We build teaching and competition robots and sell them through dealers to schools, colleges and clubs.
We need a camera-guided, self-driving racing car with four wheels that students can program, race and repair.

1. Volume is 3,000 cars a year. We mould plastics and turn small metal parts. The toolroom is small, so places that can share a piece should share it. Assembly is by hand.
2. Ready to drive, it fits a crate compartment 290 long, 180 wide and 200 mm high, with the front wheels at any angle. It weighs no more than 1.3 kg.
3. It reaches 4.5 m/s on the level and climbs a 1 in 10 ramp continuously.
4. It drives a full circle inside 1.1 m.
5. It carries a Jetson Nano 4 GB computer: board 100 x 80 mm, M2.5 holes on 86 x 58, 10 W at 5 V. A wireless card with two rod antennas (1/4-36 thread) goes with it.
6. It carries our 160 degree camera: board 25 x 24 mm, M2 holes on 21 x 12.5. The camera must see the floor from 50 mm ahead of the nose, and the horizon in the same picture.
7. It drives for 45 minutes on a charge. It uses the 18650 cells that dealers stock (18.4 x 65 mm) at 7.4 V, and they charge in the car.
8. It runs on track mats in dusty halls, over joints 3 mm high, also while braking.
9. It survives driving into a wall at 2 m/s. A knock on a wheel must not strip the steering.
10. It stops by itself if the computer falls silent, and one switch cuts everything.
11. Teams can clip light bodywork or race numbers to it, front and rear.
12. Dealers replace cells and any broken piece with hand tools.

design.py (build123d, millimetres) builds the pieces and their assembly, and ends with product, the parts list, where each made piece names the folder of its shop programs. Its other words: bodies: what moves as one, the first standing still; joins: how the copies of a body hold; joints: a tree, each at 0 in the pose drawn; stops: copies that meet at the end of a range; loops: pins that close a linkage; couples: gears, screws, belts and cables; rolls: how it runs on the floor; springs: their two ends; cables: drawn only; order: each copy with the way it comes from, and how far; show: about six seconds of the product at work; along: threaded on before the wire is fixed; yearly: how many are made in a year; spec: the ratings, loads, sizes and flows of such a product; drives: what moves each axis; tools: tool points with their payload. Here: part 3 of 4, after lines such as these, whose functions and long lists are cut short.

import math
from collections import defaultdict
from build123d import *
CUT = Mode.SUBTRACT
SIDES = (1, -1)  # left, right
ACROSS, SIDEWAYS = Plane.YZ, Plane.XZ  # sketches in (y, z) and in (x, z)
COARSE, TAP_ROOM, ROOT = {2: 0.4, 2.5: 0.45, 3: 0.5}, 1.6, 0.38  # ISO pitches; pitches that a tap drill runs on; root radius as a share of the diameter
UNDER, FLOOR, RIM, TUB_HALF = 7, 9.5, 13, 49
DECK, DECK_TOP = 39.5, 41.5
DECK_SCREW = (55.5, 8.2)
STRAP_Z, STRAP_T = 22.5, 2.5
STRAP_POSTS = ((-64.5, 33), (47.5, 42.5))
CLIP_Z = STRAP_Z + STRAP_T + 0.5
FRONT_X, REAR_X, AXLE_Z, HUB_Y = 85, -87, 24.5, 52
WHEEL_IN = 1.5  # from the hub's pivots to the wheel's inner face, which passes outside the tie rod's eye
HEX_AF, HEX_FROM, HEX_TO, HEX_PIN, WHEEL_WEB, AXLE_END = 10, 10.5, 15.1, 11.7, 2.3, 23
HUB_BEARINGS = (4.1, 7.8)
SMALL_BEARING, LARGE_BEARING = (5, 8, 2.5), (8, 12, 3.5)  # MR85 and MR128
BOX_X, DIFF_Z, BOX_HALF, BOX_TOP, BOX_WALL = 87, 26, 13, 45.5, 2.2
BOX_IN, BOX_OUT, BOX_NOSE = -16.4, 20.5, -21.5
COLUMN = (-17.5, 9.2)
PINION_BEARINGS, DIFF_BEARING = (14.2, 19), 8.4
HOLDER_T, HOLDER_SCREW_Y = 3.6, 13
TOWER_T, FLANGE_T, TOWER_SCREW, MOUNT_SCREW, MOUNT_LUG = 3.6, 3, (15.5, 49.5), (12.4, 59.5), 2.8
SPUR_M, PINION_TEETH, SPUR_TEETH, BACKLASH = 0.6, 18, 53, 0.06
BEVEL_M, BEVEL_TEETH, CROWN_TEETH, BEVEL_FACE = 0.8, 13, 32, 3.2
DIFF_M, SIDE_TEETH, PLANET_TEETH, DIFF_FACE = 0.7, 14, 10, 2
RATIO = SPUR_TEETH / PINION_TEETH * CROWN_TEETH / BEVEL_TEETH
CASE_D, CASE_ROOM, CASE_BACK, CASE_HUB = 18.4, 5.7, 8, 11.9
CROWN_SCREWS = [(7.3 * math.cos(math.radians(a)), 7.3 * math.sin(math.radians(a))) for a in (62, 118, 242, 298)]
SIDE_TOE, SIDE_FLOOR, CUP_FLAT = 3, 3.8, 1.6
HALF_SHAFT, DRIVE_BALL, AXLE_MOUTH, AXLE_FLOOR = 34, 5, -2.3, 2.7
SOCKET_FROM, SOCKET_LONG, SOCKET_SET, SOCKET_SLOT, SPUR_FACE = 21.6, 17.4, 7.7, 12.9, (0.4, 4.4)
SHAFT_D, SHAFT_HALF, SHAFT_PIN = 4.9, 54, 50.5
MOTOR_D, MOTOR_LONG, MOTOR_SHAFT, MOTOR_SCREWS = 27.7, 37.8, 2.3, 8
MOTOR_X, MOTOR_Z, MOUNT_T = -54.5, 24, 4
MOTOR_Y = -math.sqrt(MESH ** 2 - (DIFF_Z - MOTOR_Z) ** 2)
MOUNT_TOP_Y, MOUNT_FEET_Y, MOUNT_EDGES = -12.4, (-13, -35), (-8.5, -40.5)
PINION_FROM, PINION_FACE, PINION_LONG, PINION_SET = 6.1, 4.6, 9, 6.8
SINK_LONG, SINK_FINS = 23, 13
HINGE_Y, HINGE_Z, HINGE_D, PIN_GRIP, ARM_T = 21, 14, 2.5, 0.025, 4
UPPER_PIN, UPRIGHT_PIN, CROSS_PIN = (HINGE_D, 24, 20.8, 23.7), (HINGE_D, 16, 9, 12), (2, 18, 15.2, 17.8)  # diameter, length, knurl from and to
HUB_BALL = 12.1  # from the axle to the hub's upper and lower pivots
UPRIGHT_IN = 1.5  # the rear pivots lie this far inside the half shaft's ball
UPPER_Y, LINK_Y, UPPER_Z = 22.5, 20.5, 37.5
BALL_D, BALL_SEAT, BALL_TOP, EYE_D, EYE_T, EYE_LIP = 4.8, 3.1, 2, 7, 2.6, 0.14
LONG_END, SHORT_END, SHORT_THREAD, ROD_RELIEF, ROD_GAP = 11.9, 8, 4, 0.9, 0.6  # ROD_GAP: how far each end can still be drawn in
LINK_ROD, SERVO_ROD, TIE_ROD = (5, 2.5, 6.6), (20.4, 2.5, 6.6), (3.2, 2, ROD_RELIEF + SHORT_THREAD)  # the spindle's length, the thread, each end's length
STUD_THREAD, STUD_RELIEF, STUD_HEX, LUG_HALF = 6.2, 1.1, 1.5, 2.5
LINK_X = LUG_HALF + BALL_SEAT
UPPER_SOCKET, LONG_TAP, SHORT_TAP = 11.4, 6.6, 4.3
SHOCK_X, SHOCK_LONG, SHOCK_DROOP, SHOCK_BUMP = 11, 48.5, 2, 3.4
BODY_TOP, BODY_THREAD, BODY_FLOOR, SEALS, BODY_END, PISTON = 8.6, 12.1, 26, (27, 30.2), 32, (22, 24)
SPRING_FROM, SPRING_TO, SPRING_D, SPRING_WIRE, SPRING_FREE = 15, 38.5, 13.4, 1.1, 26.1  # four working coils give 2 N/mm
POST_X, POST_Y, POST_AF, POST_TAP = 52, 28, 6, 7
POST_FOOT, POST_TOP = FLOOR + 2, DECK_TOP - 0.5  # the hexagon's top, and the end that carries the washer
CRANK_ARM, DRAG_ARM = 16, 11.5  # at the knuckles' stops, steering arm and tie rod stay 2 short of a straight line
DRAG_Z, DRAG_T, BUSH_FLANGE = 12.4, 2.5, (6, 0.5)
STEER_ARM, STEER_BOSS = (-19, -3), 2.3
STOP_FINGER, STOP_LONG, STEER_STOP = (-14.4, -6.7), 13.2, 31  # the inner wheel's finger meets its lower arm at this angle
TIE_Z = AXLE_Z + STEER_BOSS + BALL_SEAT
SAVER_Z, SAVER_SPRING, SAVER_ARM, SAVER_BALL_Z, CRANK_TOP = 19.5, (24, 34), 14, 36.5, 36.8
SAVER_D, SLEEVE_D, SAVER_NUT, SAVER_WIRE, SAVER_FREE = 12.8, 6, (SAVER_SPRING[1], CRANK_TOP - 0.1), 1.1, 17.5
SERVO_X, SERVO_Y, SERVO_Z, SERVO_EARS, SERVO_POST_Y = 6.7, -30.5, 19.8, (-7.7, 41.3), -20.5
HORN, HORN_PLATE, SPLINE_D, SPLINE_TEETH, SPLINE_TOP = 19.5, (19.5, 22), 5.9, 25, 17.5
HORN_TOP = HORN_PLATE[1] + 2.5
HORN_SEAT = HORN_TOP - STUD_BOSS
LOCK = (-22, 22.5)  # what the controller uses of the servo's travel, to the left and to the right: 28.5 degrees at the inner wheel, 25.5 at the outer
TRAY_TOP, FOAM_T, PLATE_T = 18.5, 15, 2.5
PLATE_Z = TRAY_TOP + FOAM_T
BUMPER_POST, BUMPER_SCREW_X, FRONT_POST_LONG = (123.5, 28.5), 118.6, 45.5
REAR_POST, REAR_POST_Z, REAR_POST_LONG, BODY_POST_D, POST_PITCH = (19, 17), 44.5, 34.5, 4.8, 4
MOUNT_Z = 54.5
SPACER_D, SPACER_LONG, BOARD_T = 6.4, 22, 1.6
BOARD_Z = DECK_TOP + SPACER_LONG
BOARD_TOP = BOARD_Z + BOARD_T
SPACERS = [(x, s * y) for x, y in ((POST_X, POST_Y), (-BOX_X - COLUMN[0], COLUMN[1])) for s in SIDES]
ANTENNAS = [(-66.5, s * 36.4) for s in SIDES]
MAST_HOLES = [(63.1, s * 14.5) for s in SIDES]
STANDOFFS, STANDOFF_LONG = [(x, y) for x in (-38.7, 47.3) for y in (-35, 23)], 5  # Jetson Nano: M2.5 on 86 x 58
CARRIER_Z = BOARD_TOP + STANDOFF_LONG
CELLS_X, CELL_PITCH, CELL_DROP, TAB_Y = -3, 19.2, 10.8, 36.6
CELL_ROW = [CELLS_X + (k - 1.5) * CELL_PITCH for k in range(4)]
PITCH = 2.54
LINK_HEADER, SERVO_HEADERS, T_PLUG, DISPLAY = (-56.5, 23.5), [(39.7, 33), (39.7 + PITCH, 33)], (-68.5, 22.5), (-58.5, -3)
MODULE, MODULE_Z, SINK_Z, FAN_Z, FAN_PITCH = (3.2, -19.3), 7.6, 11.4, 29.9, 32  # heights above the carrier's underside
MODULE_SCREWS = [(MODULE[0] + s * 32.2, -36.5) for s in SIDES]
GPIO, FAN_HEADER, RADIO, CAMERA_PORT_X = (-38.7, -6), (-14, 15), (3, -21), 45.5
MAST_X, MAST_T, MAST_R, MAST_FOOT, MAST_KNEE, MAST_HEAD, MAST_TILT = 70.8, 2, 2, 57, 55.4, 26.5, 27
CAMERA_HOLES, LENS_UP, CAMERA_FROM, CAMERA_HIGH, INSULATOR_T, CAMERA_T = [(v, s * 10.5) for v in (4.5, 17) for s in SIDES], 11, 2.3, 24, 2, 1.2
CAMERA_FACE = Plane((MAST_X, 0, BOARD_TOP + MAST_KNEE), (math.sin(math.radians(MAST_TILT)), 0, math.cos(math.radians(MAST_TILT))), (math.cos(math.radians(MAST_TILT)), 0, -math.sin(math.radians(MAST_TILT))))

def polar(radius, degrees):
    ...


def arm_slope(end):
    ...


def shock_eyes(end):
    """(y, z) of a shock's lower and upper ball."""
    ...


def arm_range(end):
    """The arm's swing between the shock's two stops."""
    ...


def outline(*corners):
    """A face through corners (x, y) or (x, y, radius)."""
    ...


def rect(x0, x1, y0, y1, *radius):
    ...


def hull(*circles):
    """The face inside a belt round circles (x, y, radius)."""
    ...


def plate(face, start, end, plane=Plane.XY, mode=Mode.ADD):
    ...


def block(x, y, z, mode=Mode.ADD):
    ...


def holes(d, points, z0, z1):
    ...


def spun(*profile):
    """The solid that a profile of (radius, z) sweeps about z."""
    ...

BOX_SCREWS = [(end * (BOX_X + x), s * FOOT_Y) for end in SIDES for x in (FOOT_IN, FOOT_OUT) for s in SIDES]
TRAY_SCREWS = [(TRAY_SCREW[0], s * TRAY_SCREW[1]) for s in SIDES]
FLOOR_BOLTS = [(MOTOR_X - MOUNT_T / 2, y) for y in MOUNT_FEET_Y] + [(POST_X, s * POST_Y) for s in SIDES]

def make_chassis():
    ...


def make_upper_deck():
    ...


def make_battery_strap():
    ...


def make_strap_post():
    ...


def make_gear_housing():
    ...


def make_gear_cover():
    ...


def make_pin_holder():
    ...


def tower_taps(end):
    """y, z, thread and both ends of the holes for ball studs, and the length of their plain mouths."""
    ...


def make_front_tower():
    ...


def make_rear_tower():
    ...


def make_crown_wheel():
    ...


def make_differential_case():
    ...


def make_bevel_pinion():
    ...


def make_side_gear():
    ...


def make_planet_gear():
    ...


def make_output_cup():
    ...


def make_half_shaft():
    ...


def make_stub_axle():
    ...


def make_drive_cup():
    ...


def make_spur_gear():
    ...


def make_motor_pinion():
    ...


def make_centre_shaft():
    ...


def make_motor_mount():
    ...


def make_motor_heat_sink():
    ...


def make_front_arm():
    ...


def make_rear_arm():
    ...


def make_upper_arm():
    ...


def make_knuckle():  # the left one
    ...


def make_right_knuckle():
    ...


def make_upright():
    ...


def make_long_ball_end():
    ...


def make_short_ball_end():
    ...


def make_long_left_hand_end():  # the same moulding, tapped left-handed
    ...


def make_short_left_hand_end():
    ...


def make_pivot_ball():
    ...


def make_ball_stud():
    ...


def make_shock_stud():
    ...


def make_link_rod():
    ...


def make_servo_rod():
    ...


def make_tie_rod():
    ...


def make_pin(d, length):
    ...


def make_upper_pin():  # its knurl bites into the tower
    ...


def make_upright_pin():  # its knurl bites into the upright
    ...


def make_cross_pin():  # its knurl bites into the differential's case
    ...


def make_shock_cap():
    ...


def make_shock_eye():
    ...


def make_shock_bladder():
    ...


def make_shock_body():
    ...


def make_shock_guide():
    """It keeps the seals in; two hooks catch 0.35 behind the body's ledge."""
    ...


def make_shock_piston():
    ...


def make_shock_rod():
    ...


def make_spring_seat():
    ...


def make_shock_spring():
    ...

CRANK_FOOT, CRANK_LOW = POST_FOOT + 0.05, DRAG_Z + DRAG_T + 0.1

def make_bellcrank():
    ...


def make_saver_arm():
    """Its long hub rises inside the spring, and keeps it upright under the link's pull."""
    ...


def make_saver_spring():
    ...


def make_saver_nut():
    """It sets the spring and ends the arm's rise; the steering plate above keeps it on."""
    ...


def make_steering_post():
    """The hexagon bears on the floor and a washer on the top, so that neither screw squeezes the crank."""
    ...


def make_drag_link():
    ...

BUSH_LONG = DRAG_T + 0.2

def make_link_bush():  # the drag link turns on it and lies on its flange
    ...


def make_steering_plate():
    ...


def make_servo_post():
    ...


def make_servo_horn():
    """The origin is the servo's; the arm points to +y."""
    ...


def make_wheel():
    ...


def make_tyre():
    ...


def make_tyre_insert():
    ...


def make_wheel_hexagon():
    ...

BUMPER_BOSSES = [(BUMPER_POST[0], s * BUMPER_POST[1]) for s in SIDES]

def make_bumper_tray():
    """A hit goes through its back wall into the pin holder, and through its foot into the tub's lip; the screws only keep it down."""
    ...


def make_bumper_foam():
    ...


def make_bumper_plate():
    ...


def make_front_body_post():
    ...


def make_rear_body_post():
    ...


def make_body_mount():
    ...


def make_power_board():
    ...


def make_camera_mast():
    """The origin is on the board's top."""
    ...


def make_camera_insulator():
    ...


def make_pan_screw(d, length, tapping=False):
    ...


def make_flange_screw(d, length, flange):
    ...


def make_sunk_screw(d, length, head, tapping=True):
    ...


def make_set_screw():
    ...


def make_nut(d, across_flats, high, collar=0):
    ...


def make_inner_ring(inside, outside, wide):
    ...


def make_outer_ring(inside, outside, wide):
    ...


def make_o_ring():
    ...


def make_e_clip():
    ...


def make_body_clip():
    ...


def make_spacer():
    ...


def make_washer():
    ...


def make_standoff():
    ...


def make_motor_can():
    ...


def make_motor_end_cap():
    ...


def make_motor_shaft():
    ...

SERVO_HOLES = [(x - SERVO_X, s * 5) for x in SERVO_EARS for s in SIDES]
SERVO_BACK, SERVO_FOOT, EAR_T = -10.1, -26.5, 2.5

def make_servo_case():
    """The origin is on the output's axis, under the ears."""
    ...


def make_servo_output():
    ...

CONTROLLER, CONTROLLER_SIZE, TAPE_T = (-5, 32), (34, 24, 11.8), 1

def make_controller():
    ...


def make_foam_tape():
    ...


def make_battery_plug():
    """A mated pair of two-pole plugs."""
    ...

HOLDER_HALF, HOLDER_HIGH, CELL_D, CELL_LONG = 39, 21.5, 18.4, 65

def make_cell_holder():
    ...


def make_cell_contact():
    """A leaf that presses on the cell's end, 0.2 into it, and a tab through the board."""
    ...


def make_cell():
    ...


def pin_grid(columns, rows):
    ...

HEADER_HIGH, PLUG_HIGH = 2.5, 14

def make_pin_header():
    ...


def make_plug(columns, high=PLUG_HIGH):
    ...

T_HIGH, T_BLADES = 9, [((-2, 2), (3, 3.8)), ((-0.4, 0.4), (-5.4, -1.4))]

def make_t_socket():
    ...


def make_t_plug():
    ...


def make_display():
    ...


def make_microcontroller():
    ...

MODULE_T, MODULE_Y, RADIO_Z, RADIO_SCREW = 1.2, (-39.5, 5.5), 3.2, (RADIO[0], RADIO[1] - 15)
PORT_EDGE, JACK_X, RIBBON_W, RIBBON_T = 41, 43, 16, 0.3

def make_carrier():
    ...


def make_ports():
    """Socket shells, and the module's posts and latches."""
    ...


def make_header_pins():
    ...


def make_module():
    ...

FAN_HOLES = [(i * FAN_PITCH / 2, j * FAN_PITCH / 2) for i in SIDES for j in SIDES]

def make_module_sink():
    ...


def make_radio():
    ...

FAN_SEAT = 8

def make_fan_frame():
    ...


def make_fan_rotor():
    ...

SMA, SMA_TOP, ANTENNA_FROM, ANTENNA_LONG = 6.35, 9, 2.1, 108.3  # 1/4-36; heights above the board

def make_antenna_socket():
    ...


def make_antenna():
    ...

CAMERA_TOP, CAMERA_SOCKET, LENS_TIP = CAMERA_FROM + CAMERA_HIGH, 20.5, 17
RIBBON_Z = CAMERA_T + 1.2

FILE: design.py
def make_camera():
    """z = 0 is the board's back, x runs up the mast."""
    with BuildPart() as camera:
        plate(rect(CAMERA_FROM, CAMERA_TOP, -12.5, 12.5, 1.5), 0, CAMERA_T)
        plate(rect(LENS_UP - 7, LENS_UP + 7, -7, 7, 0.8), CAMERA_T, 4.6)
        plate(hull((LENS_UP, -9, 2.1), (LENS_UP, 9, 2.1)), CAMERA_T, 4)
        add(Pos(LENS_UP, 0) * spun((0, 4.6), (6.9, 4.6), (6.9, 10), (6, 10), (6, 12.6), (7.5, 13), (7.5, LENS_TIP - 0.6), (6.8, LENS_TIP), (5.2, LENS_TIP), (5, LENS_TIP - 1), (0, LENS_TIP - 1)))
        holes(2.2, CAMERA_HOLES, 0, CAMERA_T)
    return camera.part


def make_camera_lens():
    with BuildPart() as lens:
        add(Pos(LENS_UP, 0, LENS_TIP - 1) * spun((0, 0), (4.9, 0), (4.9, 0.4), (2.5, 1.3, 8), (0, 1.3)))
    return lens.part


def make_camera_socket():
    with BuildPart() as socket:
        block((CAMERA_SOCKET, CAMERA_TOP - 0.5), (-10.3, 10.3), (CAMERA_T, CAMERA_T + 2.5))
        block((CAMERA_SOCKET + 1, CAMERA_TOP), (-RIBBON_W / 2, RIBBON_W / 2), (RIBBON_Z - RIBBON_T / 2, RIBBON_Z + RIBBON_T / 2), CUT)
    return socket.part


RIBBON_WAY = ((73.5, 154.5, 17), (55.4, 137, 24), (57.4, 110, 60), (67.6, 78, 12), (64, 68.6, 3.4), (57.4, 71, 4.5), (54.6, 90.2, 4.2))  # corners and their radii
RIBBON_FOOT, RIBBON_STIFF = CARRIER_Z + BOARD_T + 1, 10


def ribbon_side(offset):
    """The corners of one face of the ribbon, offset from its middle."""
    ends = [CAMERA_FACE.from_local_coords((CAMERA_SOCKET + x, 0, INSULATOR_T + RIBBON_Z)) for x in (1, RIBBON_STIFF + 4.6)]
    corners = [(ends[0].X, ends[0].Z, 0), (ends[1].X, ends[1].Z, 3.6), *RIBBON_WAY, (CAMERA_PORT_X, RIBBON_WAY[-1][1], 4.2), (CAMERA_PORT_X, RIBBON_FOOT, 0)]
    points = [Vector(x, z) for x, z, _ in corners]
    lefts = [Vector(0, 0, 1).cross(b - a).normalized() for a, b in zip(points, points[1:])]
    for point, (_, _, radius), a, b in zip(points, corners, lefts[:1] + lefts, lefts + lefts[-1:]):
        x, z, _ = point + (a + b) * (offset / (1 + a.dot(b)))
        yield (x, z, radius - offset * math.copysign(1, a.cross(b).Z)) if radius else (x, z)


def make_ribbon():
    with BuildPart() as ribbon:
        plate(outline(*ribbon_side(RIBBON_T / 2), *list(ribbon_side(-RIBBON_T / 2))[::-1]), -RIBBON_W / 2, RIBBON_W / 2, SIDEWAYS)
    return ribbon.part


def make_ribbon_stiffener():
    with BuildPart() as stiffener:
        plate(rect(0, RIBBON_STIFF - 5.4, -RIBBON_W / 2, RIBBON_W / 2), RIBBON_T / 2, RIBBON_T / 2 + 0.2)
    return stiffener.part


# Placing, joints and order of assembly

X, Y, Z = Vector(1, 0, 0), Vector(0, 1, 0), Vector(0, 0, 1)
ENDS = {"front": Pos(BOX_X, 0, 0), "rear": Pos(-BOX_X, 0, 0) * Rot(0, 0, 180)}
OUT = {"front": 1, "rear": -1}
HANDS = {1: "left", -1: "right"}
KINGPIN = {"tilt": [-15, 15], "lean": [-15, 15], "turn": [-36, 36]}
PLACES, BODIES = defaultdict(list), defaultdict(list, frame=[])
JOINS, JOINTS, STOPS, LOOPS, COUPLES, SPRINGS, WHEELS, EYES, BALLS = [], [], [], [], [], [], [], [], {}


def xyz(vector):
    return [round(value, 4) for value in Vector(vector)]


def at(origin, z=Z, x=None):
    z = Vector(z).normalized()
    x = Vector(x) if x else X if abs(z.X) < 0.9 else Y
    return Plane(Vector(origin), x - z * x.dot(z), z).location


def spot(place, x=0, y=0, z=0):
    return (place * Pos(x, y, z)).position


def way(place, x=0, y=0, z=0):
    return spot(place, x, y, z) - place.position


def put(name, place=Pos(), body="frame", **joined):
    """Places the next copy of a piece; joined: kind of join = the other copy."""
    PLACES[name].append(place)
    copy = f"{name}-{len(PLACES[name])}"
    BODIES[body].append(copy)
    JOINS.extend([copy, other, kind] for kind, other in joined.items())
    return copy


def place_of(copy):
    name, number = copy.rsplit("-", 1)
    return PLACES[name][int(number) - 1]


def step(copies, side=None, travel=25, **words):
    """side: where the copies come from."""
    copies = [copies] if isinstance(copies, str) else list(copies)
    return [{"put": copies, **({"from": xyz(side), "travel": travel} if side else {}), **words}]


def along(copies, travel=14, sign=1):
    """Screws and the like come along their own axis."""
    copies = [copies] if isinstance(copies, str) else list(copies)
    return step(copies, way(place_of(copies[0]), z=sign), travel)


def group(name, steps, side=None, travel=40, **words):
    return [{"group": name, "steps": steps}] + step("@" + name, side, travel, **words)


def joint(moves, on, kind, point, axis, **words):
    JOINTS.append({"name": moves, "type": kind, "on": on, "moves": moves, "at": xyz(point), "axis": xyz(axis), **words})
    return moves


def loop(first, second, point, **words):
    LOOPS.append({"between": [first, second], "at": xyz(point), **(words or {"type": "ball"})})


def hinge_pin(first, second, middle):
    """A pin along the car that closes a loop."""
    for s in SIDES:
        loop(first, second, middle + X * 6 * s, axis=xyz(X))


def bearing(size, place, shaft, housing="frame", **joined):
    return [put(f"{size} outer ring", place, housing), put(f"{size} inner ring", place, shaft, **joined)]


def ball_head(name, place, body="frame"):
    BALLS[tuple(xyz(place.position))] = copy = put(name, place, body)
    return copy


def snapped(copy, centre=None):
    """Its eye snaps over the ball that stands at its centre."""
    EYES.append((copy, centre or place_of(copy).position))
    return copy


def pivot_ball(centre, axis, body):
    place = at(centre, axis)
    return along(ball_head("Pivot ball", place, body), 8) + along(put("Pivot screw", place * Pos(0, 0, BALL_TOP), body))


def kingpin(centre, axis, body):
    """The ball goes into its eye first; the screw's flange then keeps the eye on under the car's weight."""
    place = at(centre, axis)
    return along(ball_head("Pivot ball", place, body), 8, -1), along(put("Kingpin screw", place * Pos(0, 0, BALL_TOP), body))


def link(name, size, middle, first, second):
    """A turnbuckle with a ball end at each of two (centre, axis of the ball); the second end is left-handed."""
    run = (second[0] - first[0]).normalized()
    middle = put(middle, at((first[0] + second[0]) / 2, run, Z), name)
    eyes = [snapped(put(f"{size} {kind} end", at(centre, axis - run * axis.dot(run), run * s), name)) for (centre, axis), s, kind in ((first, 1, "ball"), (second, -1, "left-hand"))]
    return step(middle) + step(eyes[0], -run, 8) + step(eyes[1], run, 8)


TUB = put("Chassis")
SHAFT = joint("centre shaft", "frame", "hinge", (0, 0, DIFF_Z), X)
CUPS, HOUSINGS = {}, {}


def differential(end):
    """Case, gears and output cups; the crown wheel closes the case."""
    centre = ENDS[end] * Pos(0, 0, DIFF_Z) * Rot(-90, 0, 0)
    body, axis = joint(f"{end} differential", "frame", "hinge", centre.position, Y), way(centre, z=1)
    case, crown = put("Differential case", centre * Rot(180, 0, 0), body), put("Crown wheel", centre, body)
    halves, gears = [], []
    for shell, place, s in ((case, centre * Rot(180, 0, 0), -1), (crown, centre, 1)):
        hand, out = s * OUT[end], axis * s
        output = joint(f"{end} {HANDS[hand]} output", body, "hinge", centre.position, Y)
        gears.append(put("Side gear", place, output))
        CUPS[end, hand] = put("Output cup", place, output)
        halves.append(step(shell) + step(bearing("Large", place * Pos(0, 0, DIFF_BEARING), body, press=shell), out, 6) + step(CUPS[end, hand], out, 12) + step(gears[-1], -out, 14)
                      + along(put("Cup screw", place * Pos(0, 0, SIDE_TOE) * Rot(180, 0, 0), output), 16))
    planets = []
    for s, name in ((1, "first"), (-1, "second")):
        planet = joint(f"{end} {name} planet", body, "hinge", centre.position, way(centre, x=s))
        planets.append(put("Planet gear", centre * at((0, 0, 0), X * s, Y), planet))
        COUPLES.append({"follows": planet, "drive": f"{end} {HANDS[-OUT[end]]} output", "ratio": OUT[end] * SIDE_TEETH / PLANET_TEETH, "between": [planets[-1], gears[0]]})
    COUPLES.append({"follows": f"{end} {HANDS[OUT[end]]} output", "drive": planet, "ratio": -OUT[end] * PLANET_TEETH / SIDE_TEETH, "between": [gears[1], planets[-1]]})
    steps = halves[0] + step(planets, axis, 12) + along(put("Cross pin", centre * at((-CROSS_PIN[1] / 2, 0, 0), X), body, press=case), 20) + group(f"{end} crown", halves[1], axis, 10)
    return crown, steps + along(put("Crown screw", centre * Pos(x, y, CASE_BACK), body) for x, y in CROWN_SCREWS)


def gearbox(end):
    box, out = ENDS[end], X * OUT[end]
    inward = lambda x: box * at((-x, 0, DIFF_Z), -X, -Y)
    HOUSINGS[end] = housing = put("Gear housing", box)
    pinion = put("Bevel pinion", inward(0), SHAFT)
    steps = step(housing)
    for start, side in zip(PINION_BEARINGS, (out, -out)):
        rings = bearing("Small", inward(start), SHAFT)
        JOINS.append([rings[0], housing, "press"])
        steps += step(rings, side, 18)
    steps += along(put("Pin holder", box * at((BOX_IN, 0, HINGE_Z), -X))) + along(put("Holder screw", box * at((BOX_IN - HOLDER_T, s * HOLDER_SCREW_Y, HINGE_Z), -X)) for s in SIDES)
    steps += step(pinion, out, 36) + along(put("Drive cup" if end == "front" else "Spur gear", inward(SOCKET_FROM), SHAFT))
    steps += along(put("Set screw", inward(SOCKET_FROM) * at((0, 5, SOCKET_SET), Y), SHAFT), 6)
    crown, inside = differential(end)
    COUPLES.append({"follows": f"{end} differential", "drive": SHAFT, "ratio": BEVEL_TEETH / CROWN_TEETH, "between": [crown, pinion]})
    steps += group(f"{end} differential", inside, out, 20) + step(put("Gear cover", box), out, 18)
    steps += step(put(f"{end.capitalize()} tower", box), out, 28)
    steps += along([put("Small screw", box * at((-FLANGE_T, s * TOWER_SCREW[0], TOWER_SCREW[1]), -X)) for s in SIDES], 8)
    steps += along(ball_head("Shock stud", box * at((SHOCK_X, s * y, z), X)) for y, z in shock_eyes(end)[1:] for s in SIDES)
    if end == "rear":
        steps += along([ball_head("Ball stud", box * at((-LINK_X, s * LINK_Y, UPPER_Z), -X)) for s in SIDES], 8)
    return steps


def drive_line():
    shaft = put("Centre shaft", at((0, 0, DIFF_Z), X, Y), SHAFT)
    pins = [put("Shaft pin", at((s * SHAFT_PIN, -5, DIFF_Z), Y), SHAFT, press=shaft) for s in SIDES]
    return step(shaft) + along(pins, 10) + group("front gearbox", gearbox("front"), X, 10) + group("rear gearbox", gearbox("rear"), -X, 10)

def shock(corner, upper, lower, out, arm, swing):
    down = (lower - upper).normalized()
    place = at(upper, down, out)
    barrel = joint(f"{corner} shock", "frame", "ball", upper, down, range={"tilt": [-6, 6], "lean": [-6, 6], "turn": [-3, 3]})
    slide = joint(f"{corner} shock rod", arm, "ball", lower, out, range={"tilt": [-3, 3], "lean": [-3, 3], "turn": [-20, 20]})
    for z in (sum(PISTON) / 2, BODY_END):
        loop(barrel, slide, spot(place, z=z), type="slot", along=xyz(down), axis=xyz(out))
    body, stem, piston, seat = put("Shock body", place, barrel), put("Shock rod", place, slide), put("Shock piston", place, slide), put("Spring seat", place, slide)
    guide, spring = put("Shock guide", place, barrel, snap=body), put("Shock spring", place * Pos(0, 0, SPRING_FROM), barrel)
    STOPS.extend({"joint": arm, "at": angle, "between": pair} for angle, pair in zip(swing, ([piston, body], [seat, guide])))
    SPRINGS.append({"copy": spring, "from": [barrel, xyz(spot(place, z=SPRING_FROM))], "to": [slide, xyz(spot(place, z=SPRING_TO))]})
    plunger = step(stem) + along(piston, 5, -1) + step(put("Piston clip", place * Pos(0, 0, PISTON[0] - 0.45), slide), -out, 5)
    steps = step(body) + along(put("Shock seal", place * Pos(0, 0, SEALS[0] + 0.8), barrel)) + along(put("Shock seal", place * Pos(0, 0, SEALS[1] - 0.8), barrel)) + along(guide)
    steps += group(f"{corner} plunger", plunger, -down, 38) + along(put("Shock bladder", place, barrel), 8, -1) + along(snapped(put("Shock eye", place, barrel)), 8, -1) + along(put("Shock cap", place * Rot(0, 0, 30), barrel), 18, -1)
    steps += along(spring, 32) + along(seat) + step(snapped(put("Short ball end", at(lower, out, -down), slide)), down, 8)
    return group(f"{corner} shock", steps, out, 12)


def hub(corner, end, s, carrier, body):
    """Bearings, axle and half shaft; returns their steps and the wheel's."""
    centre = Vector(FRONT_X if end == "front" else REAR_X, s * HUB_Y, AXLE_Z)
    place, wheel = at(centre, Y * s, Z), joint(f"{corner} wheel", body, "hinge", centre, Y)
    axle, steps = put("Stub axle", place, wheel), []
    for start, side in zip(HUB_BEARINGS, (-s, s)):
        rings = bearing("Small", place * Pos(0, 0, start), wheel, body)
        JOINS.append([rings[0], carrier, "press"])
        steps += step(rings, Y * side, 12)
    steps += along(axle, 28, -1) + along(put("Drive pin", place * at((-4, 0, HEX_PIN), X), wheel), 9) + along(put("Wheel hexagon", place, wheel))
    off = Vector(OUT[end] * BOX_X - centre.X, 0, DIFF_Z - AXLE_Z)
    inner = centre + off - Y * s * math.sqrt(HALF_SHAFT ** 2 - off.length ** 2)
    lie, bone = at(centre, inner - centre, Z), joint(f"{corner} half shaft", wheel, "ball", centre, inner - centre)
    loop(f"{corner} output", bone, inner, type="slot", along=xyz(Y), axis=xyz(Z))
    shaft = put("Half shaft", lie, bone)
    pins = [put("Drive pin", lie * at((-4, 0, z), X), bone, press=shaft) for z in (0, HALF_SHAFT)]
    COUPLES.append({"follows": wheel, "drive": f"{end} differential", "ratio": 1, "between": [pins[1], CUPS[end, s]]})
    rim = put("Wheel", place * Pos(0, 0, WHEEL_IN), wheel)
    tyre = put("Tyre", place_of(rim), wheel, glue=rim)
    WHEELS.append([wheel, tyre])
    tread = group(f"{corner} tyre", step(tyre) + step(put("Tyre insert", place_of(rim), wheel), -Y * s, 18), -Y * s, 20)
    fitting = group(f"{corner} wheel", step(rim) + tread, Y * s, 25) + along(put("Wheel nut", place * Pos(0, 0, HEX_TO + WHEEL_WEB), wheel))
    return steps, group(f"{corner} half shaft", step(shaft) + along(pins, 9), Y * s, 10), fitting


def corner(end, s):
    """One wheel's suspension; returns the steps up to its hinge pin, those of its upper arm and shock, and those of its wheel."""
    name, out, x = f"{end} {HANDS[s]}", X * OUT[end], FRONT_X if end == "front" else REAR_X
    lying = lambda slope: Rot(slope if s > 0 else 180 - slope, 0, 0)
    hinge, centre = Vector(OUT[end] * BOX_X, s * HINGE_Y, HINGE_Z), Vector(x, s * HUB_Y, AXLE_Z)
    arm = joint(f"{name} arm", "frame", "hinge", hinge, X * s, range=arm_range(end), holds_by="load", lifted=True)
    upper, lower = (Vector(OUT[end] * (BOX_X + SHOCK_X), s * y, z) for y, z in shock_eyes(end)[::-1])
    piece = put(f"{end.capitalize()} arm", Pos(hinge) * lying(arm_slope(end)), arm)
    wishbone, later = step(piece) + pivot_ball(lower, out, arm), []
    if end == "front":
        low, high = centre - Z * HUB_BALL, centre + Z * HUB_BALL
        body = joint(f"{name} knuckle", arm, "ball", low, Z, range={**KINGPIN, "turn": sorted([s * STEER_STOP, -s * 28])})
        snapped(piece, low)
        carrier = put("Knuckle" if s > 0 else "Right knuckle", Pos(centre) * lying(0), body)
        STOPS.append({"joint": f"{body}.turn", "at": s * STEER_STOP, "between": [carrier, piece]})
        inside, half_shaft, wheel = hub(name, end, s, carrier, body)
        steer = centre + (STEER_ARM[0], s * STEER_ARM[1], TIE_Z - AXLE_Z)
        (low_ball, low_screw), (high_ball, high_screw) = kingpin(low, -Z, body), kingpin(high, Z, body)
        inside = step(carrier) + inside + pivot_ball(steer, Z, body)
        pivot = Vector(x, s * UPPER_Y, UPPER_Z)
        top, run = joint(f"{name} upper arm", body, "ball", high, Z, range=KINGPIN), (high - pivot).normalized()
        hinge_pin("frame", top, pivot - X * 6)
        steps = half_shaft + group(f"{name} hub", inside, Y * s, 12) + group(f"{name} arm", wishbone + low_ball, -Z, 12) + low_screw
        later += group(f"{name} upper arm", step(put("Upper arm", Pos(pivot) * lying(math.degrees(math.asin(run.Z))), top)) + along(put("Link rod", at(pivot + run * (UPPER_SOCKET + ROD_GAP + LINK_ROD[0] / 2), run, Z), top), 8)
                       + step(snapped(put("Long left-hand end", at(high, Z - run * run.Z, -run), top)), run, 8) + high_ball, path=[xyz(Z * 8), xyz(Y * s * 5), xyz(Z * 30)]) + high_screw
        later += along(put("Upper pin", at((BOX_X + TOWER_T - UPPER_PIN[1] - 0.3, s * UPPER_Y, UPPER_Z), X), press="Front tower-1"), 26)
    else:
        low, high = (centre + (0, -s * UPRIGHT_IN, z) for z in (-HUB_BALL, HUB_BALL))
        stud, high = Vector(x + LINK_X, s * LINK_Y, UPPER_Z), high + X * LINK_X
        top = joint(f"{name} camber link", "frame", "ball", stud, high - stud, range={"tilt": [-12, 12], "lean": [-12, 12], "turn": [-5, 5]})
        body = joint(f"{name} upright", top, "ball", high, X * s, range={"tilt": [-5, 5], "lean": [-5, 5], "turn": [-14, 14]})
        hinge_pin(arm, body, low)
        carrier = put("Upright", Pos(centre) * Rot(0, 0, 90 - 90 * s), body)
        inside, half_shaft, wheel = hub(name, end, s, carrier, body)
        inside = step(carrier) + inside + pivot_ball(high, X, body) + group(f"{name} arm", wishbone, -Z, 10) + along(put("Upright pin", at(low + X * UPRIGHT_PIN[1] / 2, -X), body, press=carrier), 18)
        steps = half_shaft + group(f"{name} hub", inside, Y * s, 12) + group(top, link(top, "Long", "Link rod", (stud, X), (high, X)), X, 7)
    steps += along(put("Hinge pin", at(hinge + out * (BOX_IN - 2.55), out)), 44)
    return steps, later + shock(name, upper, lower, out, arm, arm_range(end)), wheel


def axle(end):
    (left, right), box = (corner(end, s) for s in SIDES), ENDS[end]
    steps = left[0] + right[0] + step(put("Pin holder", box * at((BOX_OUT, 0, HINGE_Z), X)), path=[xyz(X * OUT[end] * 4), xyz(Z * 45)])
    steps += along([put("Cover screw", box * at((BOX_OUT + HOLDER_T, s * HOLDER_SCREW_Y, HINGE_Z), X)) for s in SIDES], 32)
    return steps, left[1] + right[1], left[2] + right[2]


SERVO = at((SERVO_X, SERVO_Y, SERVO_Z), -Y)
MOTOR = at((MOTOR_X, MOTOR_Y, MOTOR_Z), -X, Z)


def bellcranks():
    steps = []
    for s in (-1, 1):
        post = Vector(POST_X, s * POST_Y, 0)
        crank = joint(f"{HANDS[s]} bellcrank", "frame", "hinge", post + Z * SAVER_Z, Z, range=[-34, 34])
        pieces = step(put("Bellcrank", Pos(post), crank)) + pivot_ball(post + (CRANK_ARM, 0, TIE_Z), Z, crank)
        if s < 0:
            pieces += along(put("Saver arm", Pos(post), crank), 16) + pivot_ball(post + (0, -SAVER_ARM, SAVER_BALL_Z), Z, crank)
            pieces += along(put("Saver spring", Pos(post + Z * SAVER_SPRING[0]), crank)) + along(put("Saver nut", Pos(post), crank))
            joint("drag link", crank, "hinge", post + (DRAG_ARM, 0, DRAG_Z), Z, range=[-34, 34])
            steps += pieces + along(put("Drag link", Pos(POST_X + DRAG_ARM, 0, DRAG_Z), "drag link"), 8, -1)
        else:
            loop("drag link", crank, post + (DRAG_ARM, 0, DRAG_Z), axis=xyz(Z))
            steps += group(crank, pieces, Z, 10)
        bush = post + (DRAG_ARM, 0, CRANK_LOW - BUSH_LONG)
        steps += along(put("Link bush", Pos(bush), crank), 6, -1) + along(put("Pivot screw", at(bush - Z * BUSH_FLANGE[1], -Z), crank))
    posts = [put("Steering post", Pos(x, y, 0)) for x, y in SPACERS[:2]]
    return step(posts, Z) + along(put("Floor bolt", at((x, y, UNDER), -Z)) for x, y in SPACERS[:2]) + group("bellcranks", steps, Z, 35)


def tie_rods():
    steps = []
    for s in SIDES:
        inner, outer = Vector(POST_X + CRANK_ARM, s * POST_Y, TIE_Z), Vector(FRONT_X + STEER_ARM[0], s * (HUB_Y + STEER_ARM[1]), TIE_Z)
        name = joint(f"{HANDS[s]} tie rod", f"{HANDS[s]} bellcrank", "ball", inner, outer - inner, range={"tilt": [-20, 20], "lean": [-50, 50], "turn": [-5, 5]})
        loop(name, f"front {HANDS[s]} knuckle", outer)
        steps += group(name, link(name, "Short", "Tie rod", (inner, Z), (outer, Z)), Z, 6)
    return steps


def servo():
    body = joint("steering", "frame", "hinge", SERVO.position, Y, range=list(LOCK))
    horn_ball, saver_ball = spot(SERVO, 0, HORN, HORN_SEAT - STUD_HEX - BALL_SEAT), Vector(POST_X, -POST_Y - SAVER_ARM, SAVER_BALL_Z)
    steps = step([put("Servo case", SERVO), put("Servo output", SERVO, body)]) + step([put("Servo post", Pos(x, 0, 0)) for x in SERVO_EARS], Y)
    steps += along(put("Tapping screw", SERVO * Pos(x, y, EAR_T)) for x, y in SERVO_HOLES)
    steps += group("horn", step(put("Servo horn", SERVO, body)) + along(ball_head("Ball stud", at(horn_ball, Y), body)), -Y, 10) + along(put("Short bolt", SERVO * Pos(0, 0, HORN_PLATE[0] + 0.2), body))
    name = joint("servo link", body, "ball", horn_ball, saver_ball - horn_ball, range={"tilt": [-40, 40], "lean": [-40, 40], "turn": [-5, 5]})
    loop(name, "right bellcrank", saver_ball)
    steps += group(name, link(name, "Long", "Servo rod", (horn_ball, Y), (saver_ball, Z)), Y, 6)
    return group("servo", steps, Z) + along(put("Sunk screw", at((x, SERVO_POST_Y, UNDER), -Z)) for x in SERVO_EARS)


def motor():
    rotor = joint("motor", "frame", "hinge", MOTOR.position, X)
    tilt = math.degrees(math.asin((DIFF_Z - MOTOR_Z) / math.hypot(MOTOR_Y, DIFF_Z - MOTOR_Z)))
    place = at(spot(MOTOR, z=PINION_FROM), -X, (0, *polar(1, 240 + tilt * (1 + SPUR_TEETH / PINION_TEETH))))  # a tooth faces the spur's gap
    can, pinion = put("Motor can", MOTOR), put("Motor pinion", place, rotor)
    COUPLES.append({"follows": SHAFT, "drive": rotor, "ratio": -PINION_TEETH / SPUR_TEETH, "between": ["Spur gear-1", pinion]})
    steps = step([can, put("Motor end cap", MOTOR), put("Motor shaft", MOTOR, rotor)]) + step(put("Motor heat sink", at((MOTOR_X + 0.5 + SINK_LONG, MOTOR_Y, MOTOR_Z), -X, -Y), snap=can), (0, *polar(1, 150)))
    steps += along(put("Motor mount", at((MOTOR_X - MOUNT_T, 0, 0), X)), 18, -1) + along(put("Motor screw", MOTOR * Pos(s * MOTOR_SCREWS, 0, MOUNT_T)) for s in SIDES)
    steps += along(pinion) + along(put("Set screw", place * at((0, MOTOR_SHAFT / 2 + 3, PINION_SET), Y), rotor))
    return group("motor", steps, path=[xyz(-Y * 3), xyz(Z * 40)]) + along(put("Floor bolt", at((x, y, UNDER), -Z)) for x, y in FLOOR_BOLTS[:2])


BATTERY_PLUG = Vector(-4, 32, STRAP_Z + STRAP_T)


def controller():
    tape = put("Foam tape", Pos(*CONTROLLER, FLOOR), glue=TUB)
    steps = along(tape) + along(put("Speed controller", Pos(*CONTROLLER, FLOOR + TAPE_T), glue=tape))
    steps += along(put("Strap post", Pos(x, y, 0)) for x, y in STRAP_POSTS) + along(put("Sunk screw", at((x, y, UNDER), -Z)) for x, y in STRAP_POSTS)
    steps += along(strap := put("Battery strap"))
    for (x, y), s in zip(STRAP_POSTS, (-1, 1)):
        steps += step(put("Body clip", at((x, y, CLIP_Z), Z * s, X * s), snap=f"Strap post-{1 + (s > 0)}"), -X * s, 9)
    return steps + along(put("Battery plug", at(BATTERY_PLUG, Z, Y), rests=strap))


def deck():
    steps = along(put("Upper deck")) + along(put("Short bolt", Pos(MOTOR_X - MOUNT_T / 2, MOUNT_TOP_Y, DECK_TOP)))
    steps += along(put("Sunk screw", Pos(x, SERVO_POST_Y, DECK_TOP)) for x in SERVO_EARS)
    return steps + along(put("Tapping screw", Pos(DECK_SCREW[0], s * DECK_SCREW[1], DECK_TOP)) for s in SIDES)


def bumper():
    steps = step(put("Bumper tray")) + along(put("Bumper foam", Pos(0, 0, TRAY_TOP)), 18) + along(put("Bumper plate")) + along(put("Tapping screw", Pos(BUMPER_SCREW_X, 0, PLATE_Z + PLATE_T)))
    steps += along(put("Front body post", Pos(x, y, PLATE_Z + PLATE_T)) for x, y in BUMPER_BOSSES) + along([put("Post screw", at((x, y, PLATE_Z - 2), -Z)) for x, y in BUMPER_BOSSES], 28)
    return group("bumper", steps, Z, 20) + along(put("Sunk screw", at((x, y, UNDER), -Z)) for x, y in TRAY_SCREWS)


def body_mount():
    box, (x, y) = ENDS["rear"], REAR_POST
    steps = step(put("Body mount", box), -X) + along([put("Tapping screw", box * at((TOWER_T + MOUNT_LUG, s * MOUNT_SCREW[0], MOUNT_SCREW[1]), X)) for s in SIDES], 10)
    steps += along(put("Rear body post", box * Pos(x, s * y, REAR_POST_Z)) for s in SIDES)
    return steps + along(put("Small screw", box * at((x + 4.4, s * y, MOUNT_Z), X)) for s in SIDES)


LINK_PLUG, GPIO_PLUG = Vector(*LINK_HEADER, BOARD_TOP + HEADER_HIGH), Vector(GPIO[0], GPIO[1] + 8.5 * PITCH, CARRIER_Z + BOARD_T + HEADER_HIGH)
FAN_PLUG, FAN_PLUG_HIGH = Vector(*FAN_HEADER, GPIO_PLUG.Z), 9



def power_board():
    """The cells go in once and are charged in place. To change them the computer comes off first, since it covers the front screws, and then the board."""
    board = put("Power board", Pos(0, 0, BOARD_Z))
    above, below = (lambda x, y: Pos(x, y, BOARD_TOP)), (lambda x, y: at((x, y, BOARD_Z), -Z))
    holder = put("Cell holder", below(CELLS_X, 0))
    contacts = [put("Cell contact", below(x, 0) * Rot(0, 0, turn), solder=board) for x in CELL_ROW for turn in (0, 180)]
    headers = [put("Pin header", above(*LINK_HEADER), solder=board), put("Pin header", below(SERVO_HEADERS[0][0] + PITCH / 2, SERVO_HEADERS[0][1]), solder=board)]
    steps = step(board) + along(put("Standoff", above(x, y), solder=board) for x, y in STANDOFFS) + along(put("Display", above(*DISPLAY), glue=board)) + along(put("Microcontroller", above(0, 0), solder=board)) + along([holder, *contacts])
    steps += along(headers[0]) + along(headers[1]) + along(socket := put("Drive socket", below(*T_PLUG), solder=board))
    steps += along(put("Camera mast", above(0, 0))) + along(put("Mast screw", above(x, y) * Pos(0, 0, MAST_T)) for x, y in MAST_HOLES) + along(put("Mast nut", below(x, y)) for x, y in MAST_HOLES)
    steps += along([put("Antenna socket", above(x, y)) for x, y in ANTENNAS], 14, -1) + along(put("Antenna nut", above(x, y)) for x, y in ANTENNAS)
    steps += step([put("Cell", at((x, -s * CELL_LONG / 2, BOARD_Z - CELL_DROP), Y * s), snap=holder) for x, s in zip(CELL_ROW, (1, 1, -1, -1))], -Z)
    steps += along(put("Drive plug", below(*T_PLUG) * Pos(0, 0, T_HIGH), press=socket))
    for x, y in SERVO_HEADERS:
        steps += along(put("Servo plug", below(x, y) * Pos(0, 0, HEADER_HIGH), press=headers[1]))
    steps = along(put("Post washer", Pos(x, y, POST_TOP)) for x, y in SPACERS[:2]) + along(put("Spacer", Pos(x, y, DECK_TOP)) for x, y in SPACERS) + group("power board", steps, Z)
    return steps + along([put("Front board screw", above(x, y)) for x, y in SPACERS[:2]], 32) + along([put("Rear board screw", above(x, y)) for x, y in SPACERS[2:]], 42)


FAN = Pos(*MODULE, CARRIER_Z + FAN_Z)


def computer():
    base = Pos(0, 0, CARRIER_Z)
    steps = along([put("Carrier", base), put("Ports", base), pins := put("Header pins", base)]) + along(put("Board screw", base * Pos(x, y, BOARD_T)) for x, y in STANDOFFS)
    steps += step(put("Wireless card", base * Pos(*RADIO, RADIO_Z)), -Y, 6) + along(put("Card screw", base * Pos(*RADIO_SCREW, RADIO_Z + 0.8)))
    steps += step([put("Module", base), put("Module heat sink", base * Pos(*MODULE, SINK_Z))], -Y, 6) + along(put("Board screw", base * Pos(x, y, MODULE_Z + MODULE_T)) for x, y in MODULE_SCREWS)
    rotor = joint("fan", "frame", "hinge", FAN.position, Z)
    steps += along([put("Fan frame", FAN), put("Fan rotor", FAN, rotor)]) + along(put("Fan screw", FAN * Pos(x, y, FAN_SEAT)) for x, y in FAN_HOLES)
    steps += along([put("Link plug", Pos(LINK_PLUG), press="Pin header-1"), put("Link plug", Pos(GPIO_PLUG), press=pins), put("Fan plug", at(FAN_PLUG, Z, Y), press=pins)])
    return steps + along(put("Antenna", Pos(x, y, BOARD_TOP + ANTENNA_FROM) * Rot(0, 0, 45)) for x, y in ANTENNAS)


def camera():
    face = CAMERA_FACE.location
    board = face * Pos(0, 0, INSULATOR_T)
    steps = along(put("Camera insulator", face)) + along([put("Camera", board), put("Camera lens", board), socket := put("Camera socket", board)])
    steps += along(put("Camera screw", board * Pos(x, y, CAMERA_T)) for x, y in CAMERA_HOLES) + along([put("Camera nut", face * at((x, y, -MAST_T), -Z)) for x, y in CAMERA_HOLES], 4)
    ribbon = put("Ribbon", press=socket)
    JOINS.append([ribbon, "Carrier-1", "press"])
    stiffeners = [put("Ribbon stiffener", place, glue=ribbon) for place in (board * Pos(CAMERA_SOCKET + 5.4, 0, RIBBON_Z), at((CAMERA_PORT_X, 0, RIBBON_FOOT + 4.6), -X, Z))]
    return steps + step([ribbon, *stiffeners], in_place="threaded")


ORDER = step(TUB) + bellcranks() + group("drive line", drive_line(), Z, 45) + along(put("Sunk screw", at((x, y, UNDER), -Z)) for x, y in BOX_SCREWS)
AXLES = [axle(end) for end in ENDS]
ORDER += AXLES[0][0] + AXLES[1][0] + tie_rods() + servo() + motor() + along(put("Steering plate"))
ORDER += along(put("Column screw", Pos(BOX_X + COLUMN[0], s * COLUMN[1], DECK + 2.5)) for s in SIDES)
ORDER += AXLES[0][1] + AXLES[1][1] + controller() + deck() + bumper() + body_mount() + AXLES[0][2] + AXLES[1][2] + power_board() + computer() + camera()
JOINS += [[eye, BALLS[tuple(xyz(centre))], "snap"] for eye, centre in EYES]


# Cables

def cable(d, colour, *points):
    points = [Vector(point) for point in points]
    ways = [points[min(k + 1, len(points) - 1)] - points[max(k - 1, 0)] for k in range(len(points))]
    return {"d": d, "finish": f"{colour} plastic", "through": [["frame", xyz(point), xyz(heading.normalized())] for point, heading in zip(points, ways)]}


def leads(d, colours, *points):
    """Wires side by side through points (place, step from one wire to the next)."""
    return [cable(d, colour, *[Vector(place) + Vector(gap) * (k - (len(colours) - 1) / 2) for place, gap in points]) for k, colour in enumerate(colours)]


def link_cable():
    """To pins 1 to 6 of the Jetson Nano's header. The board's rear row (ground, 5 V, 5 V) arches over its front row (SCL, SDA, 3.3 V) to the even pins."""
    wires = []
    for (x, y), colour in zip(pin_grid(2, 3), (DARK, "#d8262a", "#d8262a", "#2443c8", "#1f9a6a", "#f0cf1d")):
        start, end = LINK_PLUG + (x, y, PLUG_HIGH), GPIO_PLUG + (-x, y, PLUG_HIGH)
        wires.append(cable(1.3, colour, start, start + Z * 5, start + (-0.3, -0.5, 15 - x), (start + end) / 2 + Z * (20.5 - x), end + (-0.3, 0.5, 10 - x), end + Z * 3, end))
    return wires


def coax(s, *way_round):
    start, end = Vector(RADIO[0] + s * 6.5, RADIO[1] - 13.5, CARRIER_Z + RADIO_Z + 1.4), Vector(*ANTENNAS[s < 0], BOARD_TOP - 9)
    return cable(1.1, DARK, start, start - Y * 5, *way_round, end - Z * 3, end)


def ribbon_cores():
    corners = list(ribbon_side(0))
    line = FilletPolyline(*[(x, 0, z) for x, z, *_ in corners], radius=[radius for _, _, radius in corners[1:-1]])
    return cable(RIBBON_T, "#f4f4f2", *[line @ (k / 60) for k in range(61)])


DARK = "#141414"
SERVO_WIRES, POWER_WIRES = ("#f2f2f2", "#d8262a", DARK), ("#d8262a", DARK)
PLUG_END, CONTROLLER_END = BOARD_Z - HEADER_HIGH - PLUG_HIGH, CONTROLLER[0] + CONTROLLER_SIZE[0] / 2
TERMINAL = MOTOR_X + MOTOR_LONG + 3


def copies(name, piece):
    return [place * piece for place in PLACES[name]]


if __name__ == "__main__":
    assembly = Compound(children=[
        *copies("Chassis", make_chassis()),  # Chassis
        *copies("Upper deck", make_upper_deck()),  # Upper deck
        *copies("Battery strap", make_battery_strap()),  # Battery strap
        *copies("Strap post", make_strap_post()),  # Strap post
        *copies("Gear housing", make_gear_housing()),  # Gear housing
        *copies("Gear cover", make_gear_cover()),  # Gear cover
        *copies("Pin holder", make_pin_holder()),  # Pin holder
        *copies("Differential case", make_differential_case()),  # Differential case
        *copies("Rear arm", make_rear_arm()),  # Rear arm
        *copies("Knuckle", make_knuckle()),  # Knuckle
        *copies("Right knuckle", make_right_knuckle()),  # Right knuckle
        *copies("Upright", make_upright()),  # Upright
        *copies("Saver arm", make_saver_arm()),  # Saver arm
        *copies("Drag link", make_drag_link()),  # Drag link
        *copies("Steering plate", make_steering_plate()),  # Steering plate
        *copies("Servo post", make_servo_post()),  # Servo post
        *copies("Wheel hexagon", make_wheel_hexagon()),  # Wheel hexagon
        *copies("Bumper tray", make_bumper_tray()),  # Bumper tray
        *copies("Bumper plate", make_bumper_plate()),  # Bumper plate
        *copies("Front body post", make_front_body_post()),  # Front body post
        *copies("Rear body post", make_rear_body_post()),  # Rear body post
        *copies("Body mount", make_body_mount()),  # Body mount
        *copies("Front arm", make_front_arm()),  # Front arm
        *copies("Front tower", make_front_tower()),  # Front tower
        *copies("Rear tower", make_rear_tower()),  # Rear tower
        *copies("Upper arm", make_upper_arm()),  # Upper arm
        *copies("Bellcrank", make_bellcrank()),  # Bellcrank
        *copies("Saver nut", make_saver_nut()),  # Saver nut
        *copies("Servo horn", make_servo_horn()),  # Servo horn
        *copies("Long ball end", make_long_ball_end()),  # Long ball end
        *copies("Short ball end", make_short_ball_end()),  # Short ball end
        *copies("Long left-hand end", make_long_left_hand_end()),  # Long left-hand end
        *copies("Short left-hand end", make_short_left_hand_end()),  # Short left-hand end
        *copies("Shock eye", make_shock_eye()),  # Shock eye
        *copies("Spring seat", make_spring_seat()),  # Spring seat
        *copies("Shock body", make_shock_body()),  # Shock body
        *copies("Shock guide", make_shock_guide()),  # Shock guide
        *copies("Shock piston", make_shock_piston()),  # Shock piston
        *copies("Shock bladder", make_shock_bladder()),  # Shock bladder
        *copies("Wheel", make_wheel()),  # Wheel
        *copies("Tyre", make_tyre()),  # Tyre
        *copies("Tyre insert", make_tyre_insert()),  # Tyre insert
        *copies("Bumper foam", make_bumper_foam()),  # Bumper foam
        *copies("Crown wheel", make_crown_wheel()),  # Crown wheel
        *copies("Bevel pinion", make_bevel_pinion()),  # Bevel pinion
        *copies("Side gear", make_side_gear()),  # Side gear
        *copies("Planet gear", make_planet_gear()),  # Planet gear
        *copies("Output cup", make_output_cup()),  # Output cup
        *copies("Half shaft", make_half_shaft()),  # Half shaft
        *copies("Stub axle", make_stub_axle()),  # Stub axle
        *copies("Drive cup", make_drive_cup()),  # Drive cup
        *copies("Steering post", make_steering_post()),  # Steering post
        *copies("Link bush", make_link_bush()),  # Link bush
        *copies("Spur gear", make_spur_gear()),  # Spur gear
        *copies("Motor pinion", make_motor_pinion()),  # Motor pinion
        *copies("Centre shaft", make_centre_shaft()),  # Centre shaft
        *copies("Motor mount", make_motor_mount()),  # Motor mount
        *copies("Motor heat sink", make_motor_heat_sink()),  # Motor heat sink
        *copies("Shock cap", make_shock_cap()),  # Shock cap
        *copies("Pivot ball", make_pivot_ball()),  # Pivot ball
        *copies("Ball stud", make_ball_stud()),  # Ball stud
        *copies("Shock stud", make_shock_stud()),  # Shock stud
        *copies("Link rod", make_link_rod()),  # Link rod
        *copies("Servo rod", make_servo_rod()),  # Servo rod
        *copies("Tie rod", make_tie_rod()),  # Tie rod
        *copies("Upper pin", make_upper_pin()),  # Upper pin
        *copies("Upright pin", make_upright_pin()),  # Upright pin
        *copies("Cross pin", make_cross_pin()),  # Cross pin
        *copies("Shock rod", make_shock_rod()),  # Shock rod
        *copies("Shock spring", make_shock_spring()),  # Shock spring
        *copies("Saver spring", make_saver_spring()),  # Saver spring
        *copies("Power board", make_power_board()),  # Power board
        *copies("Camera mast", make_camera_mast()),  # Camera mast
        *copies("Camera insulator", make_camera_insulator()),  # Camera insulator
        *copies("Tapping screw", make_pan_screw(2.6, 8, True)),  # Tapping screw
        *copies("Post screw", make_pan_screw(2.6, 10, True)),  # Post screw
        *copies("Fan screw", make_pan_screw(2.6, 12, True)),  # Fan screw
        *copies("Small screw", make_pan_screw(2.2, 6.5, True)),  # Small screw
        *copies("Pivot screw", make_pan_screw(2.2, 9.5, True)),  # Pivot screw
        *copies("Column screw", make_pan_screw(3, 10, True)),  # Column screw
        *copies("Rear board screw", make_pan_screw(3, 40, True)),  # Rear board screw
        *copies("Front board screw", make_pan_screw(2.5, 30)),  # Front board screw
        *copies("Motor screw", make_pan_screw(2.5, 8)),  # Motor screw
        *copies("Short bolt", make_pan_screw(2.5, 6)),  # Short bolt
        *copies("Board screw", make_pan_screw(2.5, 5)),  # Board screw
        *copies("Mast screw", make_pan_screw(3, 8)),  # Mast screw
        *copies("Cup screw", make_pan_screw(2, 5)),  # Cup screw
        *copies("Card screw", make_pan_screw(2, 3)),  # Card screw
        *copies("Floor bolt", make_sunk_screw(2.5, 6, 5.6, False)),  # Floor bolt
        *copies("Set screw", make_set_screw()),  # Set screw
        *copies("Mast nut", make_nut(3, 5.5, 2.4, 1.6)),  # Mast nut
        *copies("Wheel nut", make_nut(4, 7, 3.2, 1.8)),  # Wheel nut
        *copies("Post washer", make_washer()),  # Post washer
        *copies("Hinge pin", make_pin(2.5, 42)),  # Hinge pin
        *copies("Drive pin", make_pin(2, 8)),  # Drive pin
        *copies("Shaft pin", make_pin(2, 10)),  # Shaft pin
        *copies("Shock seal", make_o_ring()),  # Shock seal
        *copies("Piston clip", make_e_clip()),  # Piston clip
        *copies("Cell", make_cell()),  # Cell
        *copies("Holder screw", make_sunk_screw(2.6, 10, 5)),  # Holder screw
        *copies("Kingpin screw", make_flange_screw(2.2, 9.5, 5.2)),  # Kingpin screw
        *copies("Sunk screw", make_sunk_screw(2.6, 8, 5)),  # Sunk screw
        *copies("Cover screw", make_sunk_screw(2.6, 30, 5)),  # Cover screw
        *copies("Crown screw", make_sunk_screw(1.7, 6, 3.2)),  # Crown screw
        *copies("Camera screw", make_pan_screw(2, 8)),  # Camera screw
        *copies("Camera nut", make_nut(2, 4, 1.6)),  # Camera nut
        *copies("Small outer ring", make_outer_ring(*SMALL_BEARING)),  # Small outer ring
        *copies("Small inner ring", make_inner_ring(*SMALL_BEARING)),  # Small inner ring
        *copies("Large outer ring", make_outer_ring(*LARGE_BEARING)),  # Large outer ring
        *copies("Large inner ring", make_inner_ring(*LARGE_BEARING)),  # Large inner ring
        *copies("Body clip", make_body_clip()),  # Body clip
        *copies("Spacer", make_spacer()),  # Spacer
        *copies("Standoff", make_standoff()),  # Standoff
        *copies("Motor can", make_motor_can()),  # Motor can
        *copies("Motor end cap", make_motor_end_cap()),  # Motor end cap
        *copies("Motor shaft", make_motor_shaft()),  # Motor shaft
        *copies("Servo case", make_servo_case()),  # Servo case

        *copies("Servo output", make_servo_output()),  # Servo output
        *copies("Speed controller", make_controller()),  # Speed controller
        *copies("Foam tape", make_foam_tape()),  # Foam tape
        *copies("Battery plug", make_battery_plug()),  # Battery plug
        *copies("Cell holder", make_cell_holder()),  # Cell holder
        *copies("Cell contact", make_cell_contact()),  # Cell contact
        *copies("Pin header", make_pin_header()),  # Pin header
        *copies("Link plug", make_plug(2)),  # Link plug
        *copies("Servo plug", make_plug(1)),  # Servo plug
        *copies("Fan plug", make_plug(1, FAN_PLUG_HIGH)),  # Fan plug
        *copies("Drive socket", make_t_socket()),  # Drive socket
        *copies("Drive plug", make_t_plug()),  # Drive plug
        *copies("Display", make_display()),  # Display
        *copies("Microcontroller", make_microcontroller()),  # Microcontroller
        *copies("Carrier", make_carrier()),  # Carrier
        *copies("Ports", make_ports()),  # Ports
        *copies("Header pins", make_header_pins()),  # Header pins
        *copies("Module", make_module()),  # Module
        *copies("Module heat sink", make_module_sink()),  # Module heat sink
        *copies("Wireless card", make_radio()),  # Wireless card
        *copies("Fan frame", make_fan_frame()),  # Fan frame
        *copies("Fan rotor", make_fan_rotor()),  # Fan rotor
        *copies("Antenna socket", make_antenna_socket()),  # Antenna socket
        *copies("Antenna nut", make_nut(SMA, 8, 1.8)),  # Antenna nut
        *copies("Antenna", make_antenna()),  # Antenna
        *copies("Camera", make_camera()),  # Camera
        *copies("Camera lens", make_camera_lens()),  # Camera lens
        *copies("Camera socket", make_camera_socket()),  # Camera socket
        *copies("Ribbon", make_ribbon()),  # Ribbon
        *copies("Ribbon stiffener", make_ribbon_stiffener()),  # Ribbon stiffener
    ])

FILLED, NYLON, ACETAL, STEEL, ALLOY = "PA6-GF30", "PA6", "acetal (POM)", "free-cutting steel 11SMnPb30", "aluminium 6061-T6"
BLACK, WHITE, RED, RUBBER, FOAM = "#1b1c1e plastic", "#ece9f4 plastic", "#a8213a plastic", "black rubber", "#2c2a29 foam"
BLACKENED, NICKEL, BLUE, GREEN = "blackened steel", "chrome", "#1596e0 anodised aluminium", "#62c03a anodised aluminium"
MOTOR_NAME = "small brushed DC motor 380, 7.4 V, 15000 rpm"
SERVO_NAME = "hobby servo E6001, standard size, 6 V, 0.59 N m"
HOLDER_NAME = "battery holder 4 x 18650 with solder tabs"
CARRIER_NAME, MODULE_NAME = "Jetson Nano carrier board, 5 V", "Jetson Nano module 4 GB with heat sink, 5 V 10 W"
FAN_NAME, CAMERA_NAME, RIBBON_NAME = "axial fan 40 x 40 x 10 with brushless motor, 5 V 1 W", "camera module IMX219, 160 degrees, 3.3 V", "flat flexible cable, 15-way, 1 mm pitch"
SMA_PITCH = 0.706


def thread(d, pitch, start, end, male=False, left=False):
    """start, end: points, or heights on the piece's axis."""
    return {"male": male, "d": d, "pitch": pitch, **({"left": True} if left else {}), **{key: xyz(point if isinstance(point, tuple) else (0, 0, point)) for key, point in (("from", start), ("to", end))}}


def tower_threads(end):
    return [thread(d, COARSE[d], (outer - plain, y, z), (inner, y, z)) for y, z, d, inner, outer, plain in tower_taps(end)]


def stud_threads(hexagon_high, d, plain):
    return [thread(d, COARSE[d], -BALL_SEAT - hexagon_high - STUD_THREAD, -BALL_SEAT - hexagon_high - plain, True)]


def rod_threads(length, d, reach):
    return [thread(d, COARSE[d], s * (length / 2 + reach), s * (length / 2 + ROD_RELIEF), True, s > 0) for s in SIDES]


def made(name, material, finish, threads=None, **words):
    return {name: {"folder": name.lower().replace(" ", "_").replace("-", "_"), "material": material, "finish": finish, **({"threads": threads} if threads else {}), **words}}


def bought(name, finish, material, grams, **words):
    return {"bought": name, "finish": finish, "material": material, "grams": grams, **words}


def sunk_screw(d, length, grams):
    return bought(f"countersunk screw for plastics {d} x {length}", BLACKENED, "steel", grams, threads=[thread(d, -round(0.4 * d, 1), -0.46 * d, -length, True)])


def scene(seconds, turns, steering=0, bump=0):
    arms = {f"{end} {hand} arm": bump * (s > 0) for end in ENDS for s, hand in HANDS.items()}
    return {"move": {"motor": round(-180 * turns * RATIO), "fan": round(540 * turns), "steering": steering, **arms}, "seconds": seconds, "steady": True}


product = {
    "name": "Self-driving racing car",
    "yearly": 3000,
    "pieces": {
        **made("Chassis", FILLED, BLACK),
        **made("Upper deck", FILLED, BLACK),
        **made("Battery strap", FILLED, BLACK),
        **made("Strap post", FILLED, BLACK),
        **made("Gear housing", FILLED, BLACK),
        **made("Gear cover", FILLED, BLACK),
        **made("Pin holder", FILLED, BLACK),
        **made("Differential case", FILLED, BLACK),
        **made("Rear arm", FILLED, BLACK),
        **made("Knuckle", FILLED, BLACK),
        **made("Right knuckle", FILLED, BLACK),
        **made("Upright", FILLED, BLACK),
        **made("Saver arm", ACETAL, BLACK),
        **made("Drag link", FILLED, BLACK),
        **made("Steering plate", FILLED, BLACK),
        **made("Servo post", FILLED, BLACK),
        **made("Wheel hexagon", FILLED, BLACK),
        **made("Bumper tray", FILLED, BLACK),
        **made("Bumper plate", FILLED, BLACK),
        **made("Front body post", FILLED, BLACK),
        **made("Rear body post", FILLED, BLACK),
        **made("Body mount", FILLED, BLACK),
        **made("Front arm", NYLON, BLACK),
        **made("Front tower", FILLED, BLACK, tower_threads("front")),
        **made("Rear tower", FILLED, BLACK, tower_threads("rear")),
        **made("Upper arm", FILLED, BLACK, [thread(2.5, 0.45, (0, UPPER_SOCKET, 0), (0, UPPER_SOCKET - LONG_TAP, 0))]),
        **made("Bellcrank", FILLED, BLACK, [thread(SLEEVE_D, 0.75, CRANK_TOP, SAVER_NUT[0] - 1, True)]),
        **made("Saver nut", FILLED, BLACK, [thread(SLEEVE_D, 0.75, *SAVER_NUT)]),
        **made("Servo horn", FILLED, BLACK, [thread(2.5, 0.45, (0, HORN, HORN_SEAT), (0, HORN, HORN_TOP))]),
